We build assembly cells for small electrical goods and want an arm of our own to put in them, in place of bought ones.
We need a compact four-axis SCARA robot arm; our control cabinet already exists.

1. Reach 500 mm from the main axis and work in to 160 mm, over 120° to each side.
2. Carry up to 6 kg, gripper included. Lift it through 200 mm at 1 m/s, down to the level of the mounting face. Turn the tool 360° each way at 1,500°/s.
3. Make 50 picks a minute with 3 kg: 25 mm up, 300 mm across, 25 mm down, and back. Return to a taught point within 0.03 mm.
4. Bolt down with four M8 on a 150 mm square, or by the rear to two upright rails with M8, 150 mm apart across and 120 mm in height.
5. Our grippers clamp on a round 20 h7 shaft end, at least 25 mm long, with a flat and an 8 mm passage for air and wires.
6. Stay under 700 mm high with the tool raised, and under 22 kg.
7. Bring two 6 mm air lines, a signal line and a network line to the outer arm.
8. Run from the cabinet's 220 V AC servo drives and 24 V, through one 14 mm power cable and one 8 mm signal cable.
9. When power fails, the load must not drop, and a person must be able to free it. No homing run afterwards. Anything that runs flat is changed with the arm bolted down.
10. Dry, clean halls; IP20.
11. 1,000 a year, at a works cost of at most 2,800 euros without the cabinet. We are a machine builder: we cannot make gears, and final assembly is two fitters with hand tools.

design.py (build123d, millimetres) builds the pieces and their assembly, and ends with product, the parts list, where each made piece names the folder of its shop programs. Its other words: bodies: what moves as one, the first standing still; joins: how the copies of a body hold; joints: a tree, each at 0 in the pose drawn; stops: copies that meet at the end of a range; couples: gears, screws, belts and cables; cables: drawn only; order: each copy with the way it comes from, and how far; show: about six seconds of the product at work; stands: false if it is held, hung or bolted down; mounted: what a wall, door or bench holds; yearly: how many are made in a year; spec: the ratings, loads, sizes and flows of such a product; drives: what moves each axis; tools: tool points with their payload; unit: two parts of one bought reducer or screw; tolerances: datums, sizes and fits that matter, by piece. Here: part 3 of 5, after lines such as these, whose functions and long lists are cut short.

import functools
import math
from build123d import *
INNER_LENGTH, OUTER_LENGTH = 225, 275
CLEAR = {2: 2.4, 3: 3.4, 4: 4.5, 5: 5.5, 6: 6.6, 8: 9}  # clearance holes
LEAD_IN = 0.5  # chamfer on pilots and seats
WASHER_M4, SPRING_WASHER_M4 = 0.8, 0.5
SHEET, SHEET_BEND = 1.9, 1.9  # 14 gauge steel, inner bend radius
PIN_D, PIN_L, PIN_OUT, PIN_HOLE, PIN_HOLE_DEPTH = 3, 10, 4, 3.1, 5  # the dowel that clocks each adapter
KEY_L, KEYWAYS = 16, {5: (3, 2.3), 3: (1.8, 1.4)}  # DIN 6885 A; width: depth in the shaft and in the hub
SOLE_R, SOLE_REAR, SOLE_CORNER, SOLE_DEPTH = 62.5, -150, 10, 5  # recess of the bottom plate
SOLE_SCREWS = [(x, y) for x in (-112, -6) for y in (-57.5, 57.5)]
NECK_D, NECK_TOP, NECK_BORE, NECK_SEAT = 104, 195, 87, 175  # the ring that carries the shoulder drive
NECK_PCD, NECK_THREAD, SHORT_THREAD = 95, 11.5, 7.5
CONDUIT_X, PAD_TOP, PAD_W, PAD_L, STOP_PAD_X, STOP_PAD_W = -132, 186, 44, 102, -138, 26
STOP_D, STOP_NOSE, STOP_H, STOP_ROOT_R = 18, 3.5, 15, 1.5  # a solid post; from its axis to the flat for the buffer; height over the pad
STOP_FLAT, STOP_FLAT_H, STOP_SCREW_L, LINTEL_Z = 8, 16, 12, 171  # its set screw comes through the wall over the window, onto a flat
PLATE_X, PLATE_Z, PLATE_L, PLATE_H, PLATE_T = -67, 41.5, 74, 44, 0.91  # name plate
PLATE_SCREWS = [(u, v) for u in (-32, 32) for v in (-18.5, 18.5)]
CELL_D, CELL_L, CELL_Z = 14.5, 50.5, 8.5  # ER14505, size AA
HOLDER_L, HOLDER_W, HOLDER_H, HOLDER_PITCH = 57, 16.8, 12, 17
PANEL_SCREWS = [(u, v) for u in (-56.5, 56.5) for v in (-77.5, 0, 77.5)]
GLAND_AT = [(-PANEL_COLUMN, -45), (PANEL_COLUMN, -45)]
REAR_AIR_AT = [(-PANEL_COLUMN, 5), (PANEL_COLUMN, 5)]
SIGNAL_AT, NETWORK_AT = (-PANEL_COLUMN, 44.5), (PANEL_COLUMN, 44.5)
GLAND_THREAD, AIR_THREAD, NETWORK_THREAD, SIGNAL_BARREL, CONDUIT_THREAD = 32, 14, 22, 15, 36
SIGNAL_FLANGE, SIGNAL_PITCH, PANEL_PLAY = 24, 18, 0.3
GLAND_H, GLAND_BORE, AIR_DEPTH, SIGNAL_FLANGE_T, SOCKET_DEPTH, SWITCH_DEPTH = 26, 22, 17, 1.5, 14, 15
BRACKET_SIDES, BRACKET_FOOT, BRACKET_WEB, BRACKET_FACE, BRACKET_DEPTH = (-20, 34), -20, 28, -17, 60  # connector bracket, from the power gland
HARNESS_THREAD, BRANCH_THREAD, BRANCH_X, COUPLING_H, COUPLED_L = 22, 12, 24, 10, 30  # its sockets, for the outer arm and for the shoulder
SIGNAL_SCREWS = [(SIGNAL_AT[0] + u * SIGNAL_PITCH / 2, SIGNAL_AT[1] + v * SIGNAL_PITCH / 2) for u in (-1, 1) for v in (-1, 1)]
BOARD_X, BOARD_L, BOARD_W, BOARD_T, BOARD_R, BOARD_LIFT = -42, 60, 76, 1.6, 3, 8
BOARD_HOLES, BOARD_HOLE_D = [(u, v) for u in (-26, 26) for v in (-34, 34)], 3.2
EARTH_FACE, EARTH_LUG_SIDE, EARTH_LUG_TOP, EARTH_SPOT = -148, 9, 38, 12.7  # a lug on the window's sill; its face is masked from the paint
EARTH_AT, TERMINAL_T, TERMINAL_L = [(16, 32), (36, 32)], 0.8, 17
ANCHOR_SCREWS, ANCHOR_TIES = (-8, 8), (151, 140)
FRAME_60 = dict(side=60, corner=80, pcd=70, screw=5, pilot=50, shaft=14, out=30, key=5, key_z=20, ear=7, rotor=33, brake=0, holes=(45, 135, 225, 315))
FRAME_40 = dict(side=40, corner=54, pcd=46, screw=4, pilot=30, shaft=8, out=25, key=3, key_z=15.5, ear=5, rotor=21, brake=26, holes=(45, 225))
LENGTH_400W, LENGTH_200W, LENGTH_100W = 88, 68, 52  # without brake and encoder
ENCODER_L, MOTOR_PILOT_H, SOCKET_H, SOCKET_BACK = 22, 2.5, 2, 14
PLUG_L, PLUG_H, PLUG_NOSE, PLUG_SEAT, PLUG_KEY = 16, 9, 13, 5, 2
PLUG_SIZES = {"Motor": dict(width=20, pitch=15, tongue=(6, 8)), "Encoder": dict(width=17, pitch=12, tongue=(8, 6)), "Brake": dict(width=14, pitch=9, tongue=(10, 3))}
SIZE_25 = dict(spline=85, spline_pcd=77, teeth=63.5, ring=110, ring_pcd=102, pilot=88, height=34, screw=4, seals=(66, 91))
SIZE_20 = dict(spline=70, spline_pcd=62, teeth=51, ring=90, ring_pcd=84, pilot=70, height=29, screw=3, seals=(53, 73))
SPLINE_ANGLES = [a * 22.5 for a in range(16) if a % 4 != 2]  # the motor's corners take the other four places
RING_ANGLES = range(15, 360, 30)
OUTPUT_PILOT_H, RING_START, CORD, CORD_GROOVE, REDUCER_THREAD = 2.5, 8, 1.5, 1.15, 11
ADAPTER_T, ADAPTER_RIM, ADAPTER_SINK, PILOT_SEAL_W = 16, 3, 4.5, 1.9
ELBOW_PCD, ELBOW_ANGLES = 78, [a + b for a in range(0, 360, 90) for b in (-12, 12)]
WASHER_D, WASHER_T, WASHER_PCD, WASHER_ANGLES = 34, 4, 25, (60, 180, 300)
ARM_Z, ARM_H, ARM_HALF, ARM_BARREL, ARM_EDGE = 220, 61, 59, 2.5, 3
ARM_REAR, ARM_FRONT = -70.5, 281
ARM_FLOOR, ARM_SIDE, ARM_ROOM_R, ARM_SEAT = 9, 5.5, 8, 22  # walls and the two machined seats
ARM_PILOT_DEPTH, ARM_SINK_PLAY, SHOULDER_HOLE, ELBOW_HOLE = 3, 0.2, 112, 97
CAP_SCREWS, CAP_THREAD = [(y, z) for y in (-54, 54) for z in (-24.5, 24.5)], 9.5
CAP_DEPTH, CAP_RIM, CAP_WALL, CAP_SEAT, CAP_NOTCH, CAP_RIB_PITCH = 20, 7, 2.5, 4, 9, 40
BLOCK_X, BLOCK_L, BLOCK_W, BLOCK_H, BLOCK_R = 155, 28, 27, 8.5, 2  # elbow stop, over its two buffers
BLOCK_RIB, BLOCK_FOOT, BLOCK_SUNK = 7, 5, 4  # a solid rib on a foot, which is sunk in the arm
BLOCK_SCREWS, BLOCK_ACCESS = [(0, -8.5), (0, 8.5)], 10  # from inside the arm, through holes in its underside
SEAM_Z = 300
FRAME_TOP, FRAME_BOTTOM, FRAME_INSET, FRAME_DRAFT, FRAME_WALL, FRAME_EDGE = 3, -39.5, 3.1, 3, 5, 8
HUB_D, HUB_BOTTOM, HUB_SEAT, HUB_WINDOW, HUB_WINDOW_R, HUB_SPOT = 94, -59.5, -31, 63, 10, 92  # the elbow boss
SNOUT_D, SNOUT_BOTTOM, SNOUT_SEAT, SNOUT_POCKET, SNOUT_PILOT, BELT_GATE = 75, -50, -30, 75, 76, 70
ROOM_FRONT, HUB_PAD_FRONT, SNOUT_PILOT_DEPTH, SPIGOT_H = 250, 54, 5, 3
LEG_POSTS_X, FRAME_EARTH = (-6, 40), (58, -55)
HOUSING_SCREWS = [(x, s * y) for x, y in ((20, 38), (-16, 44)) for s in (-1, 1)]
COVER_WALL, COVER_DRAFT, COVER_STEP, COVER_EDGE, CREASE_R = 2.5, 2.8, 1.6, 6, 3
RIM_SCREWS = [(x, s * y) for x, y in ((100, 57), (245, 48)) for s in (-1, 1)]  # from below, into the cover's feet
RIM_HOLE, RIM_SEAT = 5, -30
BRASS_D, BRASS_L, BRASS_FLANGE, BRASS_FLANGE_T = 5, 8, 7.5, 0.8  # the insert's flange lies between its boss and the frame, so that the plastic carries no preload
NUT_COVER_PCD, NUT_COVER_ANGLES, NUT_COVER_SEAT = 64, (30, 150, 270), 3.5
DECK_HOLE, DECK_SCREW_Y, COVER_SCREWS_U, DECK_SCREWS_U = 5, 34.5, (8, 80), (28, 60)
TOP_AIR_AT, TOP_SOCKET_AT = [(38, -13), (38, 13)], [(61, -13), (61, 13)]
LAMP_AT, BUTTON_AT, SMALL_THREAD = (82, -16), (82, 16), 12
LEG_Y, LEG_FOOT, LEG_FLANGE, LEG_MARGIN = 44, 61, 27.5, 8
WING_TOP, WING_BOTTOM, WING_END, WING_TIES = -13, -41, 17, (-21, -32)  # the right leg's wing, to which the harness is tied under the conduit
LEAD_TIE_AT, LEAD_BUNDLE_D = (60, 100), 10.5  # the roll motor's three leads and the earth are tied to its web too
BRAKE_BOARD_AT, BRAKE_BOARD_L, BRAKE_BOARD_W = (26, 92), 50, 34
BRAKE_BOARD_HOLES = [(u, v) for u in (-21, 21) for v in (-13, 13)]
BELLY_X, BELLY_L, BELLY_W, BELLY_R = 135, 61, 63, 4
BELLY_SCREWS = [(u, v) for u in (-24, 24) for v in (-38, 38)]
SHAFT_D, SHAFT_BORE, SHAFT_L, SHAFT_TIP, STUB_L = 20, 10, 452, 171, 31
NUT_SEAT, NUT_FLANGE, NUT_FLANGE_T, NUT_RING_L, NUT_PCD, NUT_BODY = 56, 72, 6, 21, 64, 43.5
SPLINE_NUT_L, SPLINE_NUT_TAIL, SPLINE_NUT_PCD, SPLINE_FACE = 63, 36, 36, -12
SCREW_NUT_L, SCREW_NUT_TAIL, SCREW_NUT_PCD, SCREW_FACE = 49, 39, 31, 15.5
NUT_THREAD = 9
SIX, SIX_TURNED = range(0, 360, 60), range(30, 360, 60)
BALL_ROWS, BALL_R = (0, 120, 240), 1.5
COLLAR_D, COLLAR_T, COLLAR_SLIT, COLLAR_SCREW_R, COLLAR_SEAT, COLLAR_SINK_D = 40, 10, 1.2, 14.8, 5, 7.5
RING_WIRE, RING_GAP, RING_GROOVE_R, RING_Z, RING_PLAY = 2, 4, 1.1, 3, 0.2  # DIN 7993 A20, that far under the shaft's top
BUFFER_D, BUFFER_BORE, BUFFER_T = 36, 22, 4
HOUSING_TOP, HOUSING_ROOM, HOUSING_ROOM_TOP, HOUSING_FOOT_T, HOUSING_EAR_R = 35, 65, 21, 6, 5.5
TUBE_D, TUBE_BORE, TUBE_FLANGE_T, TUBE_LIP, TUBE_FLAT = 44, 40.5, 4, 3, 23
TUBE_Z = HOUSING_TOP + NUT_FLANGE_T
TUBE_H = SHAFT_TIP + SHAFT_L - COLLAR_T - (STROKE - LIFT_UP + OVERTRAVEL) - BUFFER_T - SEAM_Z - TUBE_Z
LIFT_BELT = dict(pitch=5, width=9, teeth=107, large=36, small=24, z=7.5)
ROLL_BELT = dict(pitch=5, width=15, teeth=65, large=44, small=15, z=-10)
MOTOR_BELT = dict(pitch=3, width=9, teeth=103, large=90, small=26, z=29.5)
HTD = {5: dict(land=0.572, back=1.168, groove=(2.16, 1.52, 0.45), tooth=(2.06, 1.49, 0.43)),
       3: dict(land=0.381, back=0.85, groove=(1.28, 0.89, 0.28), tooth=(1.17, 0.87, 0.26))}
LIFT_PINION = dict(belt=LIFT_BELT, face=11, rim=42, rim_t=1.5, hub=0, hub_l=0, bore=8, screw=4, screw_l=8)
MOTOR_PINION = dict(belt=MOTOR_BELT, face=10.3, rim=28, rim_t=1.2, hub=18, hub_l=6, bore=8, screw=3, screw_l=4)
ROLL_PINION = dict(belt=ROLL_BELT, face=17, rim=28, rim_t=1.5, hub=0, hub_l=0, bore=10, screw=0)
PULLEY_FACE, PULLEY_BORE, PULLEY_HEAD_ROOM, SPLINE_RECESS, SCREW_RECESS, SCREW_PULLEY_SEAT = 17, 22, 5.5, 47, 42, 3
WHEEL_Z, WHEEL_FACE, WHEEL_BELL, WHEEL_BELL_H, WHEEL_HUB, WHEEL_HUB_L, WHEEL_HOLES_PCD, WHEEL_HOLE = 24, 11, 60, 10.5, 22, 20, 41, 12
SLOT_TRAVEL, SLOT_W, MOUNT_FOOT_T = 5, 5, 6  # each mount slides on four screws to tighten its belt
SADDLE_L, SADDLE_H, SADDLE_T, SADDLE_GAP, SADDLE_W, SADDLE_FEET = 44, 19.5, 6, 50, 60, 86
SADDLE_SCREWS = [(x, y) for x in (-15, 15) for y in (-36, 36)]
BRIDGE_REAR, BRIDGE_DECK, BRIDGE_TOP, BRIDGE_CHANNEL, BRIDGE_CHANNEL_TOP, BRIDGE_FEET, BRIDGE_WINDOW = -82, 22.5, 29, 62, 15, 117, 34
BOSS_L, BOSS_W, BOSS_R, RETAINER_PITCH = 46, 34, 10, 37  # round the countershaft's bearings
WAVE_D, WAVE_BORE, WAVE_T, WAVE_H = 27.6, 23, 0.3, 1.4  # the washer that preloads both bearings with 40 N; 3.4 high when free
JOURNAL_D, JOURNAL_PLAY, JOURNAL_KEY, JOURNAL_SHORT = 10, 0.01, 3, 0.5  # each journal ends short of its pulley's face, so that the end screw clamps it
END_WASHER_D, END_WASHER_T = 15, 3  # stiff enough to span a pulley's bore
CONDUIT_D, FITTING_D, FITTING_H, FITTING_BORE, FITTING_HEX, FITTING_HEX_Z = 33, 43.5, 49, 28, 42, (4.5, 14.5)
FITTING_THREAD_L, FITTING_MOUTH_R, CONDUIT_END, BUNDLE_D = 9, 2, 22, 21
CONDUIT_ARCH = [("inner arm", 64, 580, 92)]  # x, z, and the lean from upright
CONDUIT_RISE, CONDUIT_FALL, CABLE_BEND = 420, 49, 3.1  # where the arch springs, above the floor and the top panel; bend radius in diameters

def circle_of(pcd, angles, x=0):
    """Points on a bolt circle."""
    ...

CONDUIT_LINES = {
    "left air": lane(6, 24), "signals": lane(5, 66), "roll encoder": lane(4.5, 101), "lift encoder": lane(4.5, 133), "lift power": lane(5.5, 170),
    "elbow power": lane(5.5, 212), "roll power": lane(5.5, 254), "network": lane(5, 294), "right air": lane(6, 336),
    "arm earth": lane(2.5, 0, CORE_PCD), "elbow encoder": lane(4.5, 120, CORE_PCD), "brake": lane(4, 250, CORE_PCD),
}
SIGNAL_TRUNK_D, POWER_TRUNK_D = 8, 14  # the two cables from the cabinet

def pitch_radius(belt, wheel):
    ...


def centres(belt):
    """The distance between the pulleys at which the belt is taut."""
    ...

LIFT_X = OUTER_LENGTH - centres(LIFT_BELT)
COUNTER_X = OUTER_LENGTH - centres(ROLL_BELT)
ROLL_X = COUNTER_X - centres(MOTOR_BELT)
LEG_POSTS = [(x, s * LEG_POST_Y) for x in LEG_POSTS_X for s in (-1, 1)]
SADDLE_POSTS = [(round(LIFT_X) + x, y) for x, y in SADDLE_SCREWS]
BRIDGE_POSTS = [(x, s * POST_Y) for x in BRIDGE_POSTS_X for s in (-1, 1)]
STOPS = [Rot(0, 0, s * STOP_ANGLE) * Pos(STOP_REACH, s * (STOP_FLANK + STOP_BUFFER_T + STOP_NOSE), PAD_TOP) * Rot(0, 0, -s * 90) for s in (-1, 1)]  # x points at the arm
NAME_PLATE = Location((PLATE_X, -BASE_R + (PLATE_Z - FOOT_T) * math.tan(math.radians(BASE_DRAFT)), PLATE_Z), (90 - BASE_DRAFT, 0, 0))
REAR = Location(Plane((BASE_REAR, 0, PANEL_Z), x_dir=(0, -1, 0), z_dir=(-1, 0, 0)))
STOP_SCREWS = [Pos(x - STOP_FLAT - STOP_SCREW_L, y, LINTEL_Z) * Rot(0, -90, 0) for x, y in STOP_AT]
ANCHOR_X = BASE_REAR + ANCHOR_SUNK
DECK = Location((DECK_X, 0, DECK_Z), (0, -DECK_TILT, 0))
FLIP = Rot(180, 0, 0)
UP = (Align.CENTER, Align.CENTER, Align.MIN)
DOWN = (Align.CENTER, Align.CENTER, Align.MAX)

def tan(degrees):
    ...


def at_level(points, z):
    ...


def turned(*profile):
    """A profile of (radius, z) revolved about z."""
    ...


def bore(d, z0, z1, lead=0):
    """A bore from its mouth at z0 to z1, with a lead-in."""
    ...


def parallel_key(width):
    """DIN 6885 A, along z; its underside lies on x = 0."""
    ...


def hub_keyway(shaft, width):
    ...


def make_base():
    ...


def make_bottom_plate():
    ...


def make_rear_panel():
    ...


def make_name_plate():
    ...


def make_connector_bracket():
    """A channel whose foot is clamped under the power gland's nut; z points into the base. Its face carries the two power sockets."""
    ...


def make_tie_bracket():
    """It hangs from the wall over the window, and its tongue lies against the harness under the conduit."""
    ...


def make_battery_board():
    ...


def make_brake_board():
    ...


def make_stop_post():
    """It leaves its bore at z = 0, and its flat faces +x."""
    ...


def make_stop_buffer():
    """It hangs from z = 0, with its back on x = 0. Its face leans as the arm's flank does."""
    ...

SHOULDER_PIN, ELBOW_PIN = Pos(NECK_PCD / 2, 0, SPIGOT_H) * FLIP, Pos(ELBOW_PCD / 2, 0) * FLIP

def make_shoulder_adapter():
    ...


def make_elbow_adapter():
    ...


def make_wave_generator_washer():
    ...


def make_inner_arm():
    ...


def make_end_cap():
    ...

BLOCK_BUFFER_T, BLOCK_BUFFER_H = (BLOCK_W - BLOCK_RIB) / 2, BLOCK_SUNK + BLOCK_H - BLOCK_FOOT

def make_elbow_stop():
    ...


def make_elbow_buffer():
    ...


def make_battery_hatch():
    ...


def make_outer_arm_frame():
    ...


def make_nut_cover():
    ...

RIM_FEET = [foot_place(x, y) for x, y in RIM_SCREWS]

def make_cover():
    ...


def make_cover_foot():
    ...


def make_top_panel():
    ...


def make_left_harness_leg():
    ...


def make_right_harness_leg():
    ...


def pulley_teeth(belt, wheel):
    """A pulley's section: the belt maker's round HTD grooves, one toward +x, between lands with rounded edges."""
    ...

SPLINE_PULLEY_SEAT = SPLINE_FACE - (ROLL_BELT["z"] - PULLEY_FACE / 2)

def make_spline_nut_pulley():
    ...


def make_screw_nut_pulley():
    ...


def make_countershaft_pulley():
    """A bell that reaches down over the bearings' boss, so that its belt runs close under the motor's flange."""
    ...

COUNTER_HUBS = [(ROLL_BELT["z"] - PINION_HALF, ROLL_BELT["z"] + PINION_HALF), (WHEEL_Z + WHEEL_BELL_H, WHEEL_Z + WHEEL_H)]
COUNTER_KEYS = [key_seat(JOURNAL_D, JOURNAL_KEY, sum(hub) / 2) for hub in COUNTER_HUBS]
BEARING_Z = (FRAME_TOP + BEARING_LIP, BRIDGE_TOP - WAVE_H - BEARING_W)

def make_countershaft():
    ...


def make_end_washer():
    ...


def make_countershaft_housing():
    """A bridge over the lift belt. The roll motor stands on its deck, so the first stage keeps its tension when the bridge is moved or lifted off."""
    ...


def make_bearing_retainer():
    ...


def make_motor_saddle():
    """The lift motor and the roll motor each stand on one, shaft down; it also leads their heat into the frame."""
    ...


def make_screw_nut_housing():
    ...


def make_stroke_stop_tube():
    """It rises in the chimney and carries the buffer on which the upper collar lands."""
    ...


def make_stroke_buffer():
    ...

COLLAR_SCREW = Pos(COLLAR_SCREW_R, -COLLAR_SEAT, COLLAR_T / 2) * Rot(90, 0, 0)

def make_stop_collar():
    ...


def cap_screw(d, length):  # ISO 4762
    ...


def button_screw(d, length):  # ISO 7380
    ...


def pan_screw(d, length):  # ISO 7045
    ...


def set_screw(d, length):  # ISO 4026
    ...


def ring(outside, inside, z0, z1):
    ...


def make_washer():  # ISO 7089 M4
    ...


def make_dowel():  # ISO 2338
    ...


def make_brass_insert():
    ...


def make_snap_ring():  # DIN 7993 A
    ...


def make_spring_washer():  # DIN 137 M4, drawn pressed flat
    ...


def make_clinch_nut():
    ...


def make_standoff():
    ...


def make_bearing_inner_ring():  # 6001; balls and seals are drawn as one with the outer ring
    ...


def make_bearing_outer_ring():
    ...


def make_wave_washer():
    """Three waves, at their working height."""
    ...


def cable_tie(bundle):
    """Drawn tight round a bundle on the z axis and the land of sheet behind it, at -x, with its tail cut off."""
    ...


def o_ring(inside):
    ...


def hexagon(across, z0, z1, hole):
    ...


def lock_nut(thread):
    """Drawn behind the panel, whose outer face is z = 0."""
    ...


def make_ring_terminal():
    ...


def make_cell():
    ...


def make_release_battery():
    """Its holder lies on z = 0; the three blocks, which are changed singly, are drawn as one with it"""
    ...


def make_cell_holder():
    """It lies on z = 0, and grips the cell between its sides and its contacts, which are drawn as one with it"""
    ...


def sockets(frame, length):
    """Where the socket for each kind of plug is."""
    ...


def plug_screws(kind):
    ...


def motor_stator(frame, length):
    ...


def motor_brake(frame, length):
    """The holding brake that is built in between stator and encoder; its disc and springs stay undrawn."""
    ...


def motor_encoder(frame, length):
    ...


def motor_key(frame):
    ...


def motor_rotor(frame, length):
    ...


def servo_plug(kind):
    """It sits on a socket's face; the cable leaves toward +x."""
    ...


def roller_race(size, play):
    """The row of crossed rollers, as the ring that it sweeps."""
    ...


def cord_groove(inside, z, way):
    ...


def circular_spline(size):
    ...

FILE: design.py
def flexspline(size):
    """The hat, its flange and the bearing's outer ring, which come screwed together."""
    r, teeth, outer, top, pilot = size["spline"] / 2 + 0.03, size["teeth"] / 2 - 0.1, size["ring"] / 2, size["height"], size["pilot"] / 2 - 0.01
    with BuildPart() as hat:
        add(turned((r, RING_START), (outer, RING_START), (outer, top), (pilot, top), (pilot, top + OUTPUT_PILOT_H - LEAD_IN), (pilot - LEAD_IN, top + OUTPUT_PILOT_H),
                   (pilot - 3, top + OUTPUT_PILOT_H), (pilot - 3, top - 3.5), (teeth - 0.9, top - 3.5), (teeth - 0.9, 1), (teeth, 1), (teeth, top - 4.4), (r, top - 4.4), *roller_race(size, 0.03)[::-1]))
        add(cord_groove(size["seals"][1], top, -1), mode=Mode.SUBTRACT)
        with Locations(*at_level(circle_of(size["ring_pcd"], RING_ANGLES), top)):
            Cylinder(size["screw"] / 2, top - RING_START, align=DOWN, mode=Mode.SUBTRACT)
    return hat.part


HUB_END = FRAME_60["out"] - ADAPTER_T  # the wave generator's hub ends flush with the motor's shaft


def wave_generator(size):
    r, hole = size["teeth"] / 2 - 1.05, FRAME_60["shaft"] / 2
    with BuildPart() as cam:
        add(turned((hole, -8), (12, -8), (12, 2), (r, 2), (r, 11), (WASHER_D / 2, 11), (WASHER_D / 2, HUB_END), (hole, HUB_END)))
        add(hub_keyway(FRAME_60["shaft"], FRAME_60["key"]), mode=Mode.SUBTRACT)
        with Locations(*at_level(circle_of(WASHER_PCD, WASHER_ANGLES), HUB_END)):
            Cylinder(1.5, 8, align=DOWN, mode=Mode.SUBTRACT)
    return cam.part


# ================================================================ Bought: ball screw spline, belts and small pulleys
def ball_races(z, play):
    """The two rows of a nut's support bearing, for a flange that lies at z; from below."""
    r = NUT_BODY / 2 + play
    return [point for row in (-9, 1) for point in ((r, z + row - 2 - play), (r + 2 + play, z + row), (r, z + row + 2 + play))]


def make_nut_support_ring():
    r, seat, low = NUT_BODY / 2 + 0.03, NUT_SEAT / 2 - 0.01, NUT_FLANGE_T - NUT_RING_L
    with BuildPart() as support:
        add(turned((r, low), (seat - LEAD_IN, low), (seat, low + LEAD_IN), (seat, 0), (NUT_FLANGE / 2, 0), (NUT_FLANGE / 2, NUT_FLANGE_T), (r, NUT_FLANGE_T), *ball_races(0, 0.03)[::-1]))
        with Locations(*circle_of(NUT_PCD, SIX)):
            Cylinder(CLEAR[4] / 2, NUT_FLANGE_T, align=UP, mode=Mode.SUBTRACT)
    return support.part


def make_spline_nut():
    r, hole, end, step = NUT_BODY / 2 - 0.01, SHAFT_D / 2 + 0.04, SPLINE_FACE - SPLINE_NUT_L, SNOUT_SEAT + NUT_FLANGE_T - NUT_RING_L
    with BuildPart() as nut:
        add(turned((hole, end), (SPLINE_NUT_TAIL / 2, end), (SPLINE_NUT_TAIL / 2, step), (r, step), *ball_races(SNOUT_SEAT, -0.01), (r, SPLINE_FACE), (hole, SPLINE_FACE)))
        with Locations(*at_level(circle_of(SHAFT_D + BALL_R, BALL_ROWS), end + 8)):  # the rows of balls
            Cylinder(BALL_R - 0.03, SPLINE_NUT_L - 16, align=UP)
        with Locations(*at_level(circle_of(SPLINE_NUT_PCD, SIX), SPLINE_FACE)):
            Cylinder(2.5, NUT_THREAD, align=DOWN, mode=Mode.SUBTRACT)
    return nut.part


def make_screw_nut():
    r, hole, end = NUT_BODY / 2 - 0.01, SHAFT_D / 2 + 0.04, SCREW_FACE + SCREW_NUT_L
    with BuildPart() as nut:
        add(turned((hole, SCREW_FACE), (r, SCREW_FACE), *ball_races(HOUSING_TOP, -0.01), (r, TUBE_Z - 1), (SCREW_NUT_TAIL / 2, TUBE_Z - 1), (SCREW_NUT_TAIL / 2, end), (hole, end)))
        with Locations(*at_level(circle_of(SCREW_NUT_PCD, SIX), SCREW_FACE)):
            Cylinder(2.5, NUT_THREAD, align=UP, mode=Mode.SUBTRACT)
    return nut.part


def make_ball_screw_spline_shaft():
    """The tool end is 20 h7 with a flat. The helical ball groove is left off"""
    r, c = SHAFT_D / 2 - 0.005, LEAD_IN
    with BuildPart() as shaft:
        add(turned((SHAFT_BORE / 2, 0), (r - c, 0), (r, c), (r, SHAFT_L - c), (r - c, SHAFT_L), (SHAFT_BORE / 2, SHAFT_L)))
        with Locations(*at_level(circle_of(SHAFT_D + BALL_R, BALL_ROWS), 0)):  # the spline grooves run out at both ends
            Cylinder(BALL_R, SHAFT_L, align=UP, mode=Mode.SUBTRACT)
        with Locations((0, 0, SHAFT_L - RING_Z - RING_GROOVE_R + RING_WIRE / 2)):  # for the snap ring, which bears on its upper side
            Torus((SHAFT_D - RING_WIRE) / 2 + RING_GROOVE_R, RING_GROOVE_R, mode=Mode.SUBTRACT)
        with Locations((0, SHAFT_D / 2 - 1, STUB_L / 2)):
            Box(SHAFT_D, 2, 10, align=(Align.CENTER, Align.MIN, Align.CENTER), mode=Mode.SUBTRACT)
    return shaft.part


def belt_point(belt, s, out):
    """The point that lies s along the pitch line, clockwise from the far side of the small pulley, and out beyond it. The large pulley lies at +x."""
    r1, r2, distance = pitch_radius(belt, "small"), pitch_radius(belt, "large"), centres(belt)
    a = math.asin((r1 - r2) / distance)
    run, wrap = distance * math.cos(a), r2 * (math.pi - 2 * a)
    s = (s - r1 * (math.pi / 2 + a)) % (belt["teeth"] * belt["pitch"])
    if s < run:
        return (r1 + out) * math.sin(a) + s * math.cos(a), (r1 + out) * math.cos(a) - s * math.sin(a)
    if s < run + wrap:
        t = math.pi / 2 - a - (s - run) / r2
        return distance + (r2 + out) * math.cos(t), (r2 + out) * math.sin(t)
    if s < 2 * run + wrap:
        s -= run + wrap
        return distance + (r2 + out) * math.sin(a) - s * math.cos(a), -(r2 + out) * math.cos(a) - s * math.sin(a)
    t = a - math.pi / 2 - (s - 2 * run - wrap) / r1
    return (r1 + out) * math.cos(t), (r1 + out) * math.sin(t)


def belt_tooth(pitch):
    """Along and under the land: the ends and middles of the root's round, the tooth's crown and the other root's round."""
    height, radius, root = HTD[pitch]["tooth"]
    crown, fillet_at = Vector(0, height - radius), Vector(math.sqrt((radius + root) ** 2 - (height - radius - root) ** 2), root)
    half = [crown + (fillet_at - crown).normalized() * radius, fillet_at - Vector(1, 1).normalized() * root, fillet_at - Vector(0, root)]
    return [(-p.X, p.Y) for p in half[::-1]] + [(0, height)] + [(p.X, p.Y) for p in half]


def timing_belt(belt):
    """One tooth lies at the far side of the large pulley."""
    pitch, distance = belt["pitch"], centres(belt)
    teeth = [[belt_point(belt, (k + belt["teeth"] / 2) * pitch + u, -HTD[pitch]["land"] - 0.03 - depth) for u, depth in belt_tooth(pitch)] for k in range(belt["teeth"])]
    inside = [edge for tooth, after in zip(teeth, teeth[1:] + teeth[:1])
              for edge in [Edge.make_three_point_arc(*tooth[k:k + 3]) for k in (0, 2, 4)] + [Edge.make_line(tooth[-1], after[0])]]
    r1, r2 = (pitch_radius(belt, wheel) + HTD[pitch]["back"] for wheel in ("small", "large"))
    a = math.asin((r1 - r2) / distance)
    top1, top2 = (r1 * math.sin(a), r1 * math.cos(a)), (distance + r2 * math.sin(a), r2 * math.cos(a))
    with BuildPart() as loop:
        with BuildLine() as back:
            Line(top1, top2)
            ThreePointArc(top2, (distance + r2, 0), (top2[0], -top2[1]))
            Line((top2[0], -top2[1]), (top1[0], -top1[1]))
            ThreePointArc((top1[0], -top1[1]), (-r1, 0), top1)
        extrude(Face(back.wire(), [Wire(inside)]), amount=belt["width"], dir=(0, 0, 1))
    return loop.part


def set_screw_places(size, radii):
    """A pinion's two set screws, on the key and a quarter turn on, pointing outward: in its hub, or else between its teeth."""
    z = size["face"] / 2 + size["rim_t"] + size["hub_l"] / 2 if size["hub"] else 0
    return [Rot(0, 0, a) * Pos(r, 0, z) * Rot(0, 90, 0) for a, r in zip((0, 90), radii)] if size["screw"] else []


def bought_pulley(size):
    """The middle of its teeth lies on z = 0, and its hub, if it has one, above."""
    half = size["face"] / 2 + size["rim_t"]
    with BuildPart() as pulley:
        extrude(pulley_teeth(size["belt"], "small"), amount=size["face"] / 2, both=True)
        with Locations((0, 0, -half), (0, 0, size["face"] / 2)):
            Cylinder(size["rim"] / 2, size["rim_t"], align=UP)
        if size["hub"]:
            add(bore(size["hub"], half, half + size["hub_l"]))
        add(bore(size["bore"], -half, half + size["hub_l"]), mode=Mode.SUBTRACT)
        add(hub_keyway(size["bore"], JOURNAL_KEY), mode=Mode.SUBTRACT)
        for place in set_screw_places(size, (0, 0)):
            with Locations(place):
                Cylinder(size["screw"] / 2, size["rim"], align=UP, mode=Mode.SUBTRACT)
    return pulley.part


# ================================================================ Bought: panel fittings. The panel's outer face is z = 0.
def make_cable_gland():
    r, hole = GLAND_THREAD / 2, GLAND_BORE / 2
    with BuildPart() as gland:
        with BuildSketch(Plane.XZ) as profile:
            Polygon((hole, -8), (r, -8), (r, 7.5), (19, 7.5), (19, GLAND_H), (hole + 1.5, GLAND_H), (hole + 1.5, 12), (hole, 12), align=None)
            fillet(profile.vertices().group_by(Axis.X)[-1].sort_by(Axis.Y)[-1], 6.5)
        revolve(axis=Axis.Z)
        add(hexagon(36, 0, 6.5, GLAND_THREAD))
    return gland.part


def gland_insert(trunk):
    return ring(GLAND_BORE + 3.4, trunk, 12, GLAND_H - 4)


def make_air_bulkhead():
    r = AIR_THREAD / 2
    with BuildPart() as fitting:
        add(turned((3.05, -AIR_DEPTH), (5, -AIR_DEPTH), (5, -14), (r, -14), (r, 6), (6, 7.5), (4.5, 7.5), (4.5, 8.5), (5.2, 8.5), (5.2, 10), (3.05, 10), (3.05, 0), (2.3, 0), (2.3, -3), (3.05, -3)))
        add(hexagon(17, 0, 4.5, AIR_THREAD))
    return fitting.part


FEED_THROUGH = Pos(0, 0, -SOCKET_DEPTH) * FLIP  # the signal and network sockets have an M12 coupling (IEC 61076-2) at their backs


def coupling(thread):
    r = thread / 2
    return turned((0, 0), (r, 0), (r, COUPLING_H), (r - 2, COUPLING_H), (r - 2, 3), (0, 3))


def make_signal_socket():
    with BuildPart() as socket:
        with BuildSketch():
            RectangleRounded(SIGNAL_FLANGE, SIGNAL_FLANGE, 2.5)
            with GridLocations(SIGNAL_PITCH, SIGNAL_PITCH, 2, 2):
                Circle(CLEAR[2] / 2, mode=Mode.SUBTRACT)
        extrude(amount=SIGNAL_FLANGE_T)
        add(bore(SIGNAL_BARREL, -SOCKET_DEPTH, 7))
        add(FEED_THROUGH * coupling(SMALL_THREAD))
    return socket.part


def make_signal_socket_cap():
    r = SIGNAL_BARREL / 2
    return turned((r, 2.5), (9, 2.5), (9, 7.5), (8.3, 8.2), (0, 8.2), (0, 7), (r, 7))


def make_network_socket():
    r = NETWORK_THREAD / 2
    with BuildPart() as socket:
        add(turned((0, -SOCKET_DEPTH), (r, -SOCKET_DEPTH), (r, 0), (13.5, 0), (13.5, 1.5), (11.5, 3.5), (0, 3.5)))
        with BuildSketch(Plane.XY.offset(3.5)):  # RJ45
            Rectangle(11.9, 8.4)
            with Locations((0, -5)):
                Rectangle(5, 3)
        extrude(amount=-14, mode=Mode.SUBTRACT)
        add(FEED_THROUGH * coupling(SMALL_THREAD))
    return socket.part


def make_round_socket():
    """It stays on its line, and goes through the panel from inside."""
    r = SMALL_THREAD / 2
    with BuildPart() as socket:
        add(turned((0, -SOCKET_DEPTH), (r, -SOCKET_DEPTH), (r, 15), (4.2, 15), (4.2, 7), (0, 7)))
        add(hexagon(15, -SHEET - 3, -SHEET, SMALL_THREAD))
    return socket.part


def power_socket(thread):
    r = thread / 2
    with BuildPart() as socket:
        add(turned((0, -SOCKET_DEPTH), (r, -SOCKET_DEPTH), (r, 0), (r + 2.5, 0), (r + 2.5, 2), (0, 2)))
        add(coupling(thread))
    return socket.part


def round_plug(thread):
    """Drawn on its socket, as one with its coupling ring"""
    r = thread / 2
    return turned((0, 3.5), (r - 2.1, 3.5), (r - 2.1, COUPLING_H), (r, COUPLING_H), (r, 3), (r + 2, 3), (r + 2, COUPLING_H + 4), (r, COUPLING_H + 6), (r - 1, COUPLED_L), (0, COUPLED_L))


def make_lamp():
    with BuildPart() as lamp:
        add(turned((0, -SWITCH_DEPTH), (SMALL_THREAD / 2, -SWITCH_DEPTH), (SMALL_THREAD / 2, 0), (8, 0), (8, 4), (7.5, 4), (7.5, 11.5), (0, 11.5)))
        fillet(lamp.edges().group_by(Axis.Z)[-1], 1.5)
    return lamp.part


def make_release_button():
    return turned((0, -SWITCH_DEPTH), (SMALL_THREAD / 2, -SWITCH_DEPTH), (SMALL_THREAD / 2, 0), (7.5, 0), (7.5, 5), (6.5, 6), (4.7, 6), (4.7, 5), (4.5, 5), (4.5, 8), (0, 8.5))

def make_conduit_swivel():
    with BuildPart() as swivel:
        add(turned((FITTING_BORE / 2, -FITTING_THREAD_L), (CONDUIT_THREAD / 2, -FITTING_THREAD_L), (CONDUIT_THREAD / 2, 0), (20.5, 0), (20.5, FITTING_HEX_Z[1]), (FITTING_BORE / 2, FITTING_HEX_Z[1])))
        fillet(swivel.edges().group_by(Axis.Z)[0].sort_by(SortBy.RADIUS)[0], FITTING_MOUTH_R)
        add(hexagon(FITTING_HEX, *FITTING_HEX_Z, 40), rotation=(0, 0, 30))
    return swivel.part


def make_conduit_sleeve():
    r, low = FITTING_D / 2, FITTING_HEX_Z[1]
    with BuildPart() as sleeve:
        add(turned((FITTING_BORE / 2, low), (r, low), (r, FITTING_H - LEAD_IN), (r - LEAD_IN, FITTING_H), (CONDUIT_D / 2 + 0.3, FITTING_H), (CONDUIT_D / 2 + 0.3, CONDUIT_END), (FITTING_BORE / 2, CONDUIT_END)))
        with Locations(*[Rot(0, 0, a) * Pos(r, 0, z) for a in range(0, 360, 90) for z in (31, 38)]):  # windows of the catches
            Box(8, 12, 3.5, mode=Mode.SUBTRACT)
    return sleeve.part


# ================================================================ Places
ARM = Pos(0, 0, ARM_Z)
OUTER = Pos(INNER_LENGTH, 0, SEAM_Z)
QUILL = OUTER * Pos(OUTER_LENGTH, 0)
SOLE, PANEL, TOP = Pos(0, 0, SOLE_DEPTH - SHEET), REAR * Pos(0, 0, SHEET), OUTER * DECK
BOARD = SOLE * Pos(BOARD_X, 0, BOARD_LIFT)
HOLDERS = [NAME_PLATE * Pos(0, s * HOLDER_PITCH / 2) * FLIP for s in (-1, 1)]
BRACKET = REAR * Pos(*GLAND_AT[1]) * Rot(0, 180, 0)
HARNESS_SOCKET, BRANCH_SOCKET = (BRACKET * Pos(x, 0, BRACKET_DEPTH) for x in (0, BRANCH_X))
BRAKE_BOARD = OUTER * Pos(BRAKE_BOARD_AT[0], LEG_Y + SHEET - BOARD_LIFT, BRAKE_BOARD_AT[1]) * Rot(90, 0, 0)
BOARD_MOUNTS = [board * Pos(u, v) for board, holes in ((BOARD, BOARD_HOLES), (BRAKE_BOARD, BRAKE_BOARD_HOLES)) for u, v in holes]
EARTHS = [Location(Plane((EARTH_FACE, y, z), x_dir=(0, 0, 1), z_dir=(-1, 0, 0))) for y, z in EARTH_AT] + [OUTER * Pos(*FRAME_EARTH, FRAME_TOP)]
SIGNAL_PLUG, NETWORK_PLUG = (PANEL * Pos(*at) * FEED_THROUGH for at in (SIGNAL_AT, NETWORK_AT))
HARNESS_TIES = [Pos(CONDUIT_X, 0, z) for z in ANCHOR_TIES] + [TOP * Pos(0, 0, z) for z in WING_TIES]
LEAD_TIE = OUTER * Location(Plane((LEAD_TIE_AT[0], LEAD_BUNDLE_D / 2 - LEG_Y, LEAD_TIE_AT[1]), x_dir=(0, 1, 0), z_dir=(1, 0, 0)))
SWIVELS = [Pos(CONDUIT_X, 0, PAD_TOP), TOP]
BATTERY_TRAY = OUTER * Pos(BELLY_X, 0, FRAME_BOTTOM)
BELLY = BATTERY_TRAY * FLIP
AIR = [PANEL * Pos(u, v) for u, v in REAR_AIR_AT] + [TOP * Pos(u, v) for u, v in TOP_AIR_AT]
CAPS = [ARM * Location(Plane.YZ.offset(ARM_REAR)) * Rot(0, 180, 0), ARM * Location(Plane.YZ.offset(ARM_FRONT))]
ELBOW_STOP = ARM * Pos(BLOCK_X, 0, ARM_H / 2 - BLOCK_SUNK)
SHOULDER_MOTOR = Pos(0, 0, NECK_TOP - SPIGOT_H)
ELBOW_MOTOR = OUTER * Pos(0, 0, HUB_BOTTOM + MOTOR_PILOT_H) * Rot(0, 180, 0)
SHOULDER_UNIT, ELBOW_UNIT = (motor * Pos(0, 0, ADAPTER_T) for motor in (SHOULDER_MOTOR, ELBOW_MOTOR))
LIFT_SADDLE, ROLL_SADDLE = OUTER * Pos(LIFT_X, 0, FRAME_TOP), OUTER * Pos(ROLL_X, 0, BRIDGE_DECK)
LIFT_MOTOR, ROLL_MOTOR = (saddle * Pos(0, 0, SADDLE_H) * Rot(0, 0, 90) * FLIP for saddle in (LIFT_SADDLE, ROLL_SADDLE))
LIFT_ROTOR, ROLL_ROTOR = LIFT_MOTOR * Rot(0, 0, 9.5 * 360 / LIFT_BELT["small"]), ROLL_MOTOR * Rot(0, 0, 10 * 360 / MOTOR_BELT["small"])  # in step with the belts' teeth
LIFT_PULLEY = LIFT_ROTOR * Pos(0, 0, FRAME_TOP + SADDLE_H - LIFT_BELT["z"])
ROLL_PULLEY = ROLL_ROTOR * Pos(0, 0, BRIDGE_DECK + SADDLE_H - MOTOR_BELT["z"])
COUNTER = OUTER * Pos(COUNTER_X, 0)
COUNTER_ENDS = [COUNTER * Pos(0, 0, COUNTER_HUBS[0][0]) * FLIP, COUNTER * Pos(0, 0, COUNTER_HUBS[1][1])]
SMALL_KEYS = [rotor * motor_key(FRAME_40) for rotor in (LIFT_ROTOR, ROLL_ROTOR)] + [COUNTER * key for key in COUNTER_KEYS]
SPLINE_PULLEY = QUILL * Pos(0, 0, SPLINE_FACE - SPLINE_PULLEY_SEAT)
SCREW_PULLEY = QUILL * Pos(0, 0, SCREW_FACE + SCREW_PULLEY_SEAT) * FLIP
SHAFT = Pos(INNER_LENGTH + OUTER_LENGTH, 0, SHAFT_TIP)
COLLARS = [SHAFT * Pos(0, 0, STUB_L) * Rot(0, 0, -100), SHAFT * Pos(0, 0, SHAFT_L - COLLAR_T) * Rot(0, 0, 25)]
MOTORS = [(SHOULDER_MOTOR, FRAME_60, LENGTH_400W), (ELBOW_MOTOR, FRAME_60, LENGTH_200W), (LIFT_MOTOR, FRAME_40, LENGTH_100W), (ROLL_MOTOR, FRAME_40, LENGTH_100W)]
PLUGS = {kind: [motor * sockets(frame, length)[kind] for motor, frame, length in MOTORS if kind in sockets(frame, length)] for kind in PLUG_SIZES}
SLOTTED = ([OUTER * Pos(x, y, FRAME_TOP + MOUNT_FOOT_T) for x, y in SADDLE_POSTS + BRIDGE_POSTS] + [ROLL_SADDLE * Pos(x, y, MOUNT_FOOT_T) for x, y in SADDLE_SCREWS])


def spots(place, points, z=0, turn=Rot()):
    """Places at points of another place's plane."""
    return [place * Pos(x, y, z) * turn for x, y in points]


def set_screws(pulley, size):
    """A pinion's two set screws, with their tips on the key and on the shaft."""
    shaft = size["bore"] / 2
    return [pulley * place for place in set_screw_places(size, [tip + size["screw_l"] for tip in (shaft - KEYWAYS[JOURNAL_KEY][0] + JOURNAL_KEY, shaft)])]


def belt_place(belt, x):
    return OUTER * Pos(x, 0, belt["z"] - belt["width"] / 2)


def deck_screws(places, z, turn=Rot()):
    return spots(TOP, [(u, s * DECK_SCREW_Y) for s in (1, -1) for u in places], z, turn)


if __name__ == "__main__":
    end_cap, clinch_nut, washer, collar, saddle = make_end_cap(), make_clinch_nut(), make_washer(), make_stop_collar(), make_motor_saddle()
    small_stator, small_brake, small_encoder, small_rotor = (part(FRAME_40, LENGTH_100W) for part in (motor_stator, motor_brake, motor_encoder, motor_rotor))
    assembly = Compound(children=[
        # base
        Location() * make_base(),  # Base-1
        NAME_PLATE * make_name_plate(),  # Name plate-1
        *[p * pan_screw(2, 5) for p in spots(NAME_PLATE, PLATE_SCREWS, PLATE_T)],  # Name plate screw
        *[p * make_cell_holder() for p in HOLDERS],  # Cell holder
        *[p * Pos(0, 0, CELL_Z) * make_cell() for p in HOLDERS],  # Encoder cell
        *[p * make_stop_post() for p in STOPS],  # Shoulder stop post
        *[p * Pos(STOP_NOSE, 0, STOP_H) * make_stop_buffer() for p in STOPS],  # Shoulder stop buffer
        *[p * set_screw(6, STOP_SCREW_L) for p in STOP_SCREWS],  # Shoulder stop set screw, thread lock
        SOLE * make_bottom_plate(),  # Bottom plate-1
        *[p * button_screw(4, 8) for p in spots(SOLE, SOLE_SCREWS, 0, FLIP)],  # Bottom plate screw, thread lock
        BOARD * make_battery_board(),  # Encoder battery board-1
        BRAKE_BOARD * make_brake_board(),  # Brake board-1
        *[p * Pos(0, 0, -BOARD_LIFT) * make_standoff() for p in BOARD_MOUNTS],  # Board standoff
        *[p * Pos(0, 0, BOARD_T) * button_screw(3, 6) for p in BOARD_MOUNTS],  # Board screw
        *[p * make_ring_terminal() for p in EARTHS],  # Earth terminal
        *[p * Pos(0, 0, TERMINAL_T) * washer for p in EARTHS],  # Earth lock washer
        *[p * Pos(0, 0, TERMINAL_T + WASHER_M4) * cap_screw(4, 10) for p in EARTHS],  # Earth screw
        # rear panel
        REAR * make_rear_panel(),  # Rear panel-1
        *[p * button_screw(4, 8) for p in spots(PANEL, PANEL_SCREWS)],  # Rear panel screw, thread lock
        *[p * make_cable_gland() for p in spots(PANEL, GLAND_AT)],  # Cable gland
        PANEL * Pos(*GLAND_AT[0]) * gland_insert(SIGNAL_TRUNK_D),  # Signal gland insert-1
        PANEL * Pos(*GLAND_AT[1]) * gland_insert(POWER_TRUNK_D),  # Power gland insert-1
        *[PANEL * Pos(*at, z) * lock_nut(GLAND_THREAD) for at, z in zip(GLAND_AT, (0, -SHEET))],  # Gland nut
        BRACKET * make_connector_bracket(),  # Connector bracket-1
        HARNESS_SOCKET * power_socket(HARNESS_THREAD),  # Harness socket-1
        HARNESS_SOCKET * lock_nut(HARNESS_THREAD),  # Harness socket nut-1
        HARNESS_SOCKET * round_plug(HARNESS_THREAD),  # Harness plug-1
        BRANCH_SOCKET * power_socket(BRANCH_THREAD),  # Shoulder power socket-1
        BRANCH_SOCKET * lock_nut(BRANCH_THREAD),  # Shoulder power socket nut-1
        BRANCH_SOCKET * round_plug(BRANCH_THREAD),  # Shoulder power plug-1
        *[p * make_air_bulkhead() for p in AIR],  # Air bulkhead
        *[p * lock_nut(AIR_THREAD) for p in AIR],  # Air bulkhead nut
        PANEL * Pos(*SIGNAL_AT) * make_signal_socket(),  # Signal socket-1
        PANEL * Pos(*SIGNAL_AT) * make_signal_socket_cap(),  # Signal socket cap-1
        *[p * pan_screw(2, 5) for p in spots(PANEL, SIGNAL_SCREWS, SIGNAL_FLANGE_T)],  # Signal socket screw
        PANEL * Pos(*NETWORK_AT) * make_network_socket(),  # Network socket-1
        PANEL * Pos(*NETWORK_AT) * lock_nut(NETWORK_THREAD),  # Network socket nut-1
        SIGNAL_PLUG * round_plug(SMALL_THREAD),  # Signal plug-1
        NETWORK_PLUG * round_plug(SMALL_THREAD),  # Network plug-1
        # conduit, and the harness's hold at each end
        *[p * make_conduit_swivel() for p in SWIVELS],  # Conduit swivel
        *[p * make_conduit_sleeve() for p in SWIVELS],  # Conduit sleeve
        Location() * make_tie_bracket(),  # Tie bracket-1
        *[Pos(ANCHOR_X - SHEET, y, LINTEL_Z) * Rot(0, -90, 0) * button_screw(4, 8) for y in ANCHOR_SCREWS],  # Tie bracket screw, thread lock
        *[p * cable_tie(BUNDLE_D) for p in HARNESS_TIES],  # Harness cable tie
        LEAD_TIE * cable_tie(LEAD_BUNDLE_D),  # Lead cable tie-1
        # shoulder drive
        SHOULDER_MOTOR * make_shoulder_adapter(),  # Shoulder adapter-1
        *[p * cap_screw(4, 30) for p in spots(Pos(), circle_of(NECK_PCD, RING_ANGLES), NECK_SEAT, FLIP)],  # Shoulder adapter screw
        SHOULDER_MOTOR * motor_stator(FRAME_60, LENGTH_400W),  # Shoulder motor stator-1
        SHOULDER_MOTOR * motor_encoder(FRAME_60, LENGTH_400W),  # Shoulder motor encoder-1
        SHOULDER_MOTOR * motor_rotor(FRAME_60, LENGTH_400W),  # Shoulder motor rotor-1
        SHOULDER_UNIT * circular_spline(SIZE_25),  # Shoulder circular spline-1
        SHOULDER_UNIT * flexspline(SIZE_25),  # Shoulder flexspline and bearing ring-1
        SHOULDER_UNIT * wave_generator(SIZE_25),  # Shoulder wave generator-1
        SHOULDER_UNIT * Pos(0, 0, CORD_GROOVE / 2) * o_ring(SIZE_25["seals"][0]),  # Shoulder input O-ring-1
        SHOULDER_UNIT * Pos(0, 0, SIZE_25["height"] - CORD_GROOVE / 2) * o_ring(SIZE_25["seals"][1]),  # Shoulder output O-ring-1
        *[p * cap_screw(4, 20) for p in spots(SHOULDER_MOTOR, circle_of(SIZE_25["spline_pcd"], SPLINE_ANGLES), ADAPTER_SINK, FLIP)],  # Shoulder spline screw
        *[p * cap_screw(4, 20) for p in spots(ARM, circle_of(SIZE_25["ring_pcd"], RING_ANGLES), ARM_H / 2 - 4 - ARM_SINK_PLAY)],  # Shoulder output screw
        # elbow drive
        ELBOW_MOTOR * make_elbow_adapter(),  # Elbow adapter-1
        *[p * cap_screw(5, 35) for p in spots(OUTER, circle_of(ELBOW_PCD, ELBOW_ANGLES), HUB_SEAT)],  # Elbow adapter screw
        ELBOW_MOTOR * motor_stator(FRAME_60, LENGTH_200W),  # Elbow motor stator-1
        ELBOW_MOTOR * motor_encoder(FRAME_60, LENGTH_200W),  # Elbow motor encoder-1
        ELBOW_MOTOR * motor_rotor(FRAME_60, LENGTH_200W),  # Elbow motor rotor-1
        ELBOW_UNIT * circular_spline(SIZE_20),  # Elbow circular spline-1
        ELBOW_UNIT * flexspline(SIZE_20),  # Elbow flexspline and bearing ring-1
        ELBOW_UNIT * wave_generator(SIZE_20),  # Elbow wave generator-1
        ELBOW_UNIT * Pos(0, 0, CORD_GROOVE / 2) * o_ring(SIZE_20["seals"][0]),  # Elbow input O-ring-1
        ELBOW_UNIT * Pos(0, 0, SIZE_20["height"] - CORD_GROOVE / 2) * o_ring(SIZE_20["seals"][1]),  # Elbow output O-ring-1
        *[p * cap_screw(3, 20) for p in spots(ELBOW_MOTOR, circle_of(SIZE_20["spline_pcd"], SPLINE_ANGLES), ADAPTER_SINK, FLIP)],  # Elbow spline screw
        *[p * cap_screw(3, 20) for p in spots(ARM, circle_of(SIZE_20["ring_pcd"], RING_ANGLES, INNER_LENGTH), 3 + ARM_SINK_PLAY - ARM_H / 2, FLIP)],  # Elbow output screw
        # shared by shoulder and elbow
        *[p * cap_screw(5, 16) for motor in (SHOULDER_MOTOR, ELBOW_MOTOR) for p in spots(motor, circle_of(FRAME_60["pcd"], FRAME_60["holes"]), -FRAME_60["ear"], FLIP)],  # Main motor screw
        *[motor * Pos(0, 0, CORD_GROOVE / 2) * o_ring(FRAME_60["pilot"]) for motor in (SHOULDER_MOTOR, ELBOW_MOTOR)],  # Motor pilot O-ring
        *[p * Pos(0, 0, PIN_OUT - PIN_L) * make_dowel() for p in (SHOULDER_MOTOR * SHOULDER_PIN, ELBOW_MOTOR * ELBOW_PIN)],  # Adapter dowel
        *[motor * motor_key(FRAME_60) * parallel_key(FRAME_60["key"]) for motor in (SHOULDER_MOTOR, ELBOW_MOTOR)],  # Motor key
        # the plates' screws are locked by pre-applied epoxy, and are shut in the reducers' grease
        *[unit * Pos(0, 0, HUB_END) * make_wave_generator_washer() for unit in (SHOULDER_UNIT, ELBOW_UNIT)],  # Wave generator plate
        *[unit * Pos(0, 0, HUB_END + WASHER_T) * cap_screw(4, 12) for unit in (SHOULDER_UNIT, ELBOW_UNIT)],  # Motor shaft screw, thread lock
        *[p * cap_screw(3, 10) for unit in (SHOULDER_UNIT, ELBOW_UNIT) for p in spots(unit, circle_of(WASHER_PCD, WASHER_ANGLES), HUB_END + WASHER_T)],  # Wave generator screw, thread lock
        # plugs on all four motors
        *[p * servo_plug("Motor") for p in PLUGS["Motor"]],  # Motor plug
        *[p * servo_plug("Encoder") for p in PLUGS["Encoder"]],  # Encoder plug
        *[p * servo_plug("Brake") for p in PLUGS["Brake"]],  # Brake plug
        *[p * cap_screw(2, 8) for kind in PLUGS for plug in PLUGS[kind] for p in spots(plug, plug_screws(kind), PLUG_SEAT)],  # Plug screw
        # inner arm
        ARM * make_inner_arm(),  # Inner arm-1
        *[p * end_cap for p in CAPS],  # End cap
        *[p * cap_screw(4, 12) for cap in CAPS for p in spots(cap, CAP_SCREWS, CAP_SEAT)],  # End cap screw
        ELBOW_STOP * make_elbow_stop(),  # Elbow stop-1
        *[ELBOW_STOP * Pos(0, s * (BLOCK_W - BLOCK_BUFFER_T) / 2, BLOCK_FOOT) * make_elbow_buffer() for s in (-1, 1)],  # Elbow stop buffer
        *[p * cap_screw(5, 10) for p in spots(ELBOW_STOP, BLOCK_SCREWS, BLOCK_SUNK - ARM_FLOOR, FLIP)],  # Elbow stop screw, thread lock
        # outer arm and its covers
        OUTER * make_outer_arm_frame(),  # Outer arm frame-1
        OUTER * make_cover(),  # Cover-1
        *[OUTER * p * make_cover_foot() for p in RIM_FEET],  # Cover foot
        *[OUTER * p * Pos(0, 0, -BRASS_FLANGE_T) * FLIP * make_brass_insert() for p in RIM_FEET],  # Cover insert
        *[p * cap_screw(4, 40) for p in spots(OUTER, RIM_SCREWS, RIM_SEAT, FLIP)],  # Cover rim screw, nylon patch
        *[p * make_spring_washer() for p in deck_screws(COVER_SCREWS_U, COVER_WALL)],  # Cover spring washer
        *[p * button_screw(4, 10) for p in deck_screws(COVER_SCREWS_U, COVER_WALL + SPRING_WASHER_M4)],  # Cover screw
        QUILL * Pos(0, 0, SNOUT_BOTTOM) * make_nut_cover(),  # Spline nut cover-1
        *[p * button_screw(3, 10) for p in spots(QUILL, circle_of(NUT_COVER_PCD, NUT_COVER_ANGLES), SNOUT_BOTTOM - NUT_COVER_SEAT, FLIP)],  # Spline nut cover screw
        BELLY * make_battery_hatch(),  # Battery hatch-1
        *[p * button_screw(3, 6) for p in spots(BELLY, BELLY_SCREWS, SHEET)],  # Battery hatch screw, nylon patch
        BATTERY_TRAY * make_release_battery(),  # Release battery-1
        OUTER * make_left_harness_leg(),  # Left harness leg-1
        OUTER * make_right_harness_leg(),  # Right harness leg-1
        *[p * clinch_nut for p in deck_screws(COVER_SCREWS_U + DECK_SCREWS_U, -2 * SHEET, FLIP)],  # Harness leg nut
        *[p * cap_screw(4, 10) for p in spots(OUTER, LEG_POSTS, FRAME_TOP + SHEET)],  # Harness leg screw, thread lock
        TOP * Pos(0, 0, -SHEET) * make_top_panel(),  # Top panel-1
        *[p * button_screw(4, 8) for p in deck_screws(DECK_SCREWS_U, 0)],  # Top panel screw, thread lock
        TOP * lock_nut(CONDUIT_THREAD),  # Conduit nut-1
        *[p * make_round_socket() for p in spots(TOP, TOP_SOCKET_AT)],  # User socket
        TOP * Pos(*LAMP_AT) * make_lamp(),  # Servo lamp-1
        TOP * Pos(*BUTTON_AT) * make_release_button(),  # Brake release button-1
        *[p * lock_nut(SMALL_THREAD) for p in spots(TOP, TOP_SOCKET_AT, -SHEET, FLIP) + spots(TOP, [LAMP_AT, BUTTON_AT])],  # Top panel nut
        # ball screw spline
        SHAFT * make_ball_screw_spline_shaft(),  # Ball screw spline shaft-1
        *[p * collar for p in COLLARS],  # Stop collar
        *[p * COLLAR_SCREW * cap_screw(4, 12) for p in COLLARS],  # Stop collar screw, thread lock
        SHAFT * Pos(0, 0, SHAFT_L - RING_Z) * make_snap_ring(),  # Snap ring-1
        *[QUILL * Pos(0, 0, z) * make_stroke_buffer() for z in (SPLINE_FACE - SPLINE_NUT_L - BUFFER_T, TUBE_Z + TUBE_H)],  # Stroke buffer
        QUILL * make_spline_nut(),  # Spline nut-1
        QUILL * Pos(0, 0, SNOUT_SEAT) * make_nut_support_ring(),  # Spline nut support bearing-1
        *[p * cap_screw(4, 16) for p in spots(QUILL, circle_of(NUT_PCD, SIX), SNOUT_SEAT + NUT_FLANGE_T)],  # Spline nut screw
        SPLINE_PULLEY * make_spline_nut_pulley(),  # Spline nut pulley-1
        *[p * cap_screw(5, 12) for p in spots(SPLINE_PULLEY, circle_of(SPLINE_NUT_PCD, SIX), PULLEY_FACE - PULLEY_HEAD_ROOM)],  # Spline nut pulley screw, thread lock
        QUILL * make_screw_nut(),  # Ball screw nut-1
        QUILL * Pos(0, 0, HOUSING_TOP) * Rot(0, 0, SIX_TURNED[0]) * make_nut_support_ring(),  # Ball screw nut support bearing-1
        *[p * cap_screw(4, 12) for p in spots(QUILL, circle_of(NUT_PCD, SIX_TURNED[::5]), TUBE_Z)],  # Ball screw nut screw
        SCREW_PULLEY * make_screw_nut_pulley(),  # Screw nut pulley-1
        *[p * cap_screw(5, 16) for p in spots(SCREW_PULLEY, circle_of(SCREW_NUT_PCD, SIX), PULLEY_FACE - PULLEY_HEAD_ROOM)],  # Screw nut pulley screw, thread lock
        QUILL * make_screw_nut_housing(),  # Screw nut housing-1
        *[p * cap_screw(4, 16) for p in spots(QUILL, HOUSING_SCREWS, FRAME_TOP + HOUSING_FOOT_T)],  # Screw nut housing screw
        QUILL * Pos(0, 0, TUBE_Z) * make_stroke_stop_tube(),  # Stroke stop tube-1
        *[p * cap_screw(4, 16) for p in spots(QUILL, circle_of(NUT_PCD, SIX_TURNED[1:5]), TUBE_Z + TUBE_FLANGE_T)],  # Stroke stop tube screw
        # lift drive
        LIFT_MOTOR * small_stator,  # Lift motor stator-1
        LIFT_MOTOR * small_brake,  # Lift motor brake-1
        LIFT_MOTOR * small_encoder,  # Lift motor encoder-1
        LIFT_ROTOR * small_rotor,  # Lift motor rotor-1
        LIFT_PULLEY * bought_pulley(LIFT_PINION),  # Lift motor pulley-1
        *[p * set_screw(LIFT_PINION["screw"], LIFT_PINION["screw_l"]) for p in set_screws(LIFT_PULLEY, LIFT_PINION)],  # Lift motor pulley set screw, thread lock
        belt_place(LIFT_BELT, LIFT_X) * timing_belt(LIFT_BELT),  # Lift belt-1
        # roll drive
        ROLL_MOTOR * small_stator,  # Roll motor stator-1
        ROLL_MOTOR * small_brake,  # Roll motor brake-1
        ROLL_MOTOR * small_encoder,  # Roll motor encoder-1
        ROLL_ROTOR * small_rotor,  # Roll motor rotor-1
        ROLL_PULLEY * bought_pulley(MOTOR_PINION),  # Roll motor pulley-1
        *[p * set_screw(MOTOR_PINION["screw"], MOTOR_PINION["screw_l"]) for p in set_screws(ROLL_PULLEY, MOTOR_PINION)],  # Roll motor pulley set screw, thread lock
        belt_place(MOTOR_BELT, ROLL_X) * timing_belt(MOTOR_BELT),  # Roll motor belt-1
        COUNTER * make_countershaft_housing(),  # Countershaft housing-1
        COUNTER * make_countershaft(),  # Countershaft-1
        *[COUNTER * Pos(0, 0, z) * make_bearing_inner_ring() for z in BEARING_Z],  # Countershaft bearing inner ring
        *[COUNTER * Pos(0, 0, z) * make_bearing_outer_ring() for z in BEARING_Z],  # Countershaft bearing outer ring
        COUNTER * Pos(0, 0, BRIDGE_TOP - WAVE_H) * make_wave_washer(),  # Countershaft wave washer-1
        COUNTER * Pos(0, 0, BRIDGE_TOP) * make_bearing_retainer(),  # Bearing retainer-1
        *[p * button_screw(4, 8) for p in spots(COUNTER, circle_of(RETAINER_PITCH, (0, 180)), BRIDGE_TOP + SHEET)],  # Bearing retainer screw, thread lock
        COUNTER * Pos(0, 0, WHEEL_Z) * make_countershaft_pulley(),  # Countershaft pulley-1
        COUNTER * Pos(0, 0, ROLL_BELT["z"]) * bought_pulley(ROLL_PINION),  # Countershaft pinion pulley-1
        *[p * make_end_washer() for p in COUNTER_ENDS],  # Countershaft end washer
        *[p * Pos(0, 0, END_WASHER_T) * cap_screw(4, 10) for p in COUNTER_ENDS],  # Countershaft end screw, thread lock
        belt_place(ROLL_BELT, COUNTER_X) * timing_belt(ROLL_BELT),  # Roll belt-1
        # shared by lift and roll
        *[p * saddle for p in (LIFT_SADDLE, ROLL_SADDLE)],  # Motor saddle

        *[p * cap_screw(4, 12) for motor in (LIFT_MOTOR, ROLL_MOTOR) for p in spots(motor, circle_of(FRAME_40["pcd"], FRAME_40["holes"]), -FRAME_40["ear"], FLIP)],  # Small motor screw, thread lock
        *[p * parallel_key(JOURNAL_KEY) for p in SMALL_KEYS],  # Pulley key
        *[p * washer for p in SLOTTED],  # Tensioner washer
        *[p * Pos(0, 0, WASHER_M4) * cap_screw(4, 16) for p in SLOTTED],  # Tensioner screw
    ])


# ================================================================ Cables
def bent(body, place, corners, d):
    """A cable's way on one body: straight from corner to corner, round bends of a good three diameters."""
    points = [(place * Pos(corner)).position for corner in corners]
    ways = [(b - a).normalized() for a, b in zip(points, points[1:])]
    stations = [(points[0], ways[0])]
    for corner, before, after in zip(points[1:], ways, ways[1:]):
        reach = CABLE_BEND * d * tan(before.get_angle(after) / 2)
        stations += [(corner - before * reach, before), (corner + after * reach, after)]
    stations.append((points[-1], ways[-1]))
    return [[body, xyz(point), xyz(way)] for point, way in stations]


def xyz(vector):
    return [round(value, 3) for value in vector]


def plug_end(kind, number, lead):
    """The last two corners of a cable that ends in a motor's plug."""
    return [(PLUGS[kind][number] * Pos(x, 0, PLUG_H / 2)).position for x in (PLUG_NOSE + lead, PLUG_NOSE)]


def arch(u, v):
    """The conduit's arch, or a line in it."""
    return [[body, xyz(Vector(x, v, z) + Vector(u, 0, 0).rotate(Axis.Y, lean)), xyz(Vector(0, 0, 1).rotate(Axis.Y, lean))] for body, x, z, lean in CONDUIT_ARCH]


def harness(line, finish, in_base, rise, drop, in_arm):
    """From the corners in the base to its lane at the height rise, straight through the ties and the conduit, on to drop under the top panel, and by the corners in the outer arm."""
    d, (u, v) = CONDUIT_LINES[line]
    rising = bent("base", Pos(), in_base + [(CONDUIT_X + u, v, rise), (CONDUIT_X + u, v, CONDUIT_RISE)], d)
    falling = bent("outer arm", Pos(), [on_top(-u, v, CONDUIT_FALL), on_top(-u, v, -drop)] + in_arm, d)
    return {"d": d, "finish": finish, "through": rising + arch(u, v) + falling}


def cable(d, finish, body, corners):
    return {"d": d, "finish": finish, "through": bent(body, Pos(), corners, d)}


def on_top(u, v, z):
    return (TOP * Pos(u, v, z)).position


def on_panel(at, depth, u=0, v=0):
    return (PANEL * Pos(at[0] + u, at[1] + v, -depth)).position


def on_arm(x, y, z):
    return (OUTER * Pos(x, y, z)).position


def from_board(board, at, lead, along=0):
    """The first corners of a lead that leaves a header."""
    return [(board * Pos(at[0] + along, at[1], BOARD_T + z)).position for z in (0, lead)]


def behind(socket, depth):
    return (socket * Pos(0, 0, -SOCKET_DEPTH - depth)).position


def from_trunk(u, v, depth):
    """The first corners of cores that come in inside the power trunk, and leave its sheath behind the gland."""
    return [on_panel(GLAND_AT[1], d, u, v) for d in (4 - GLAND_H, depth)]
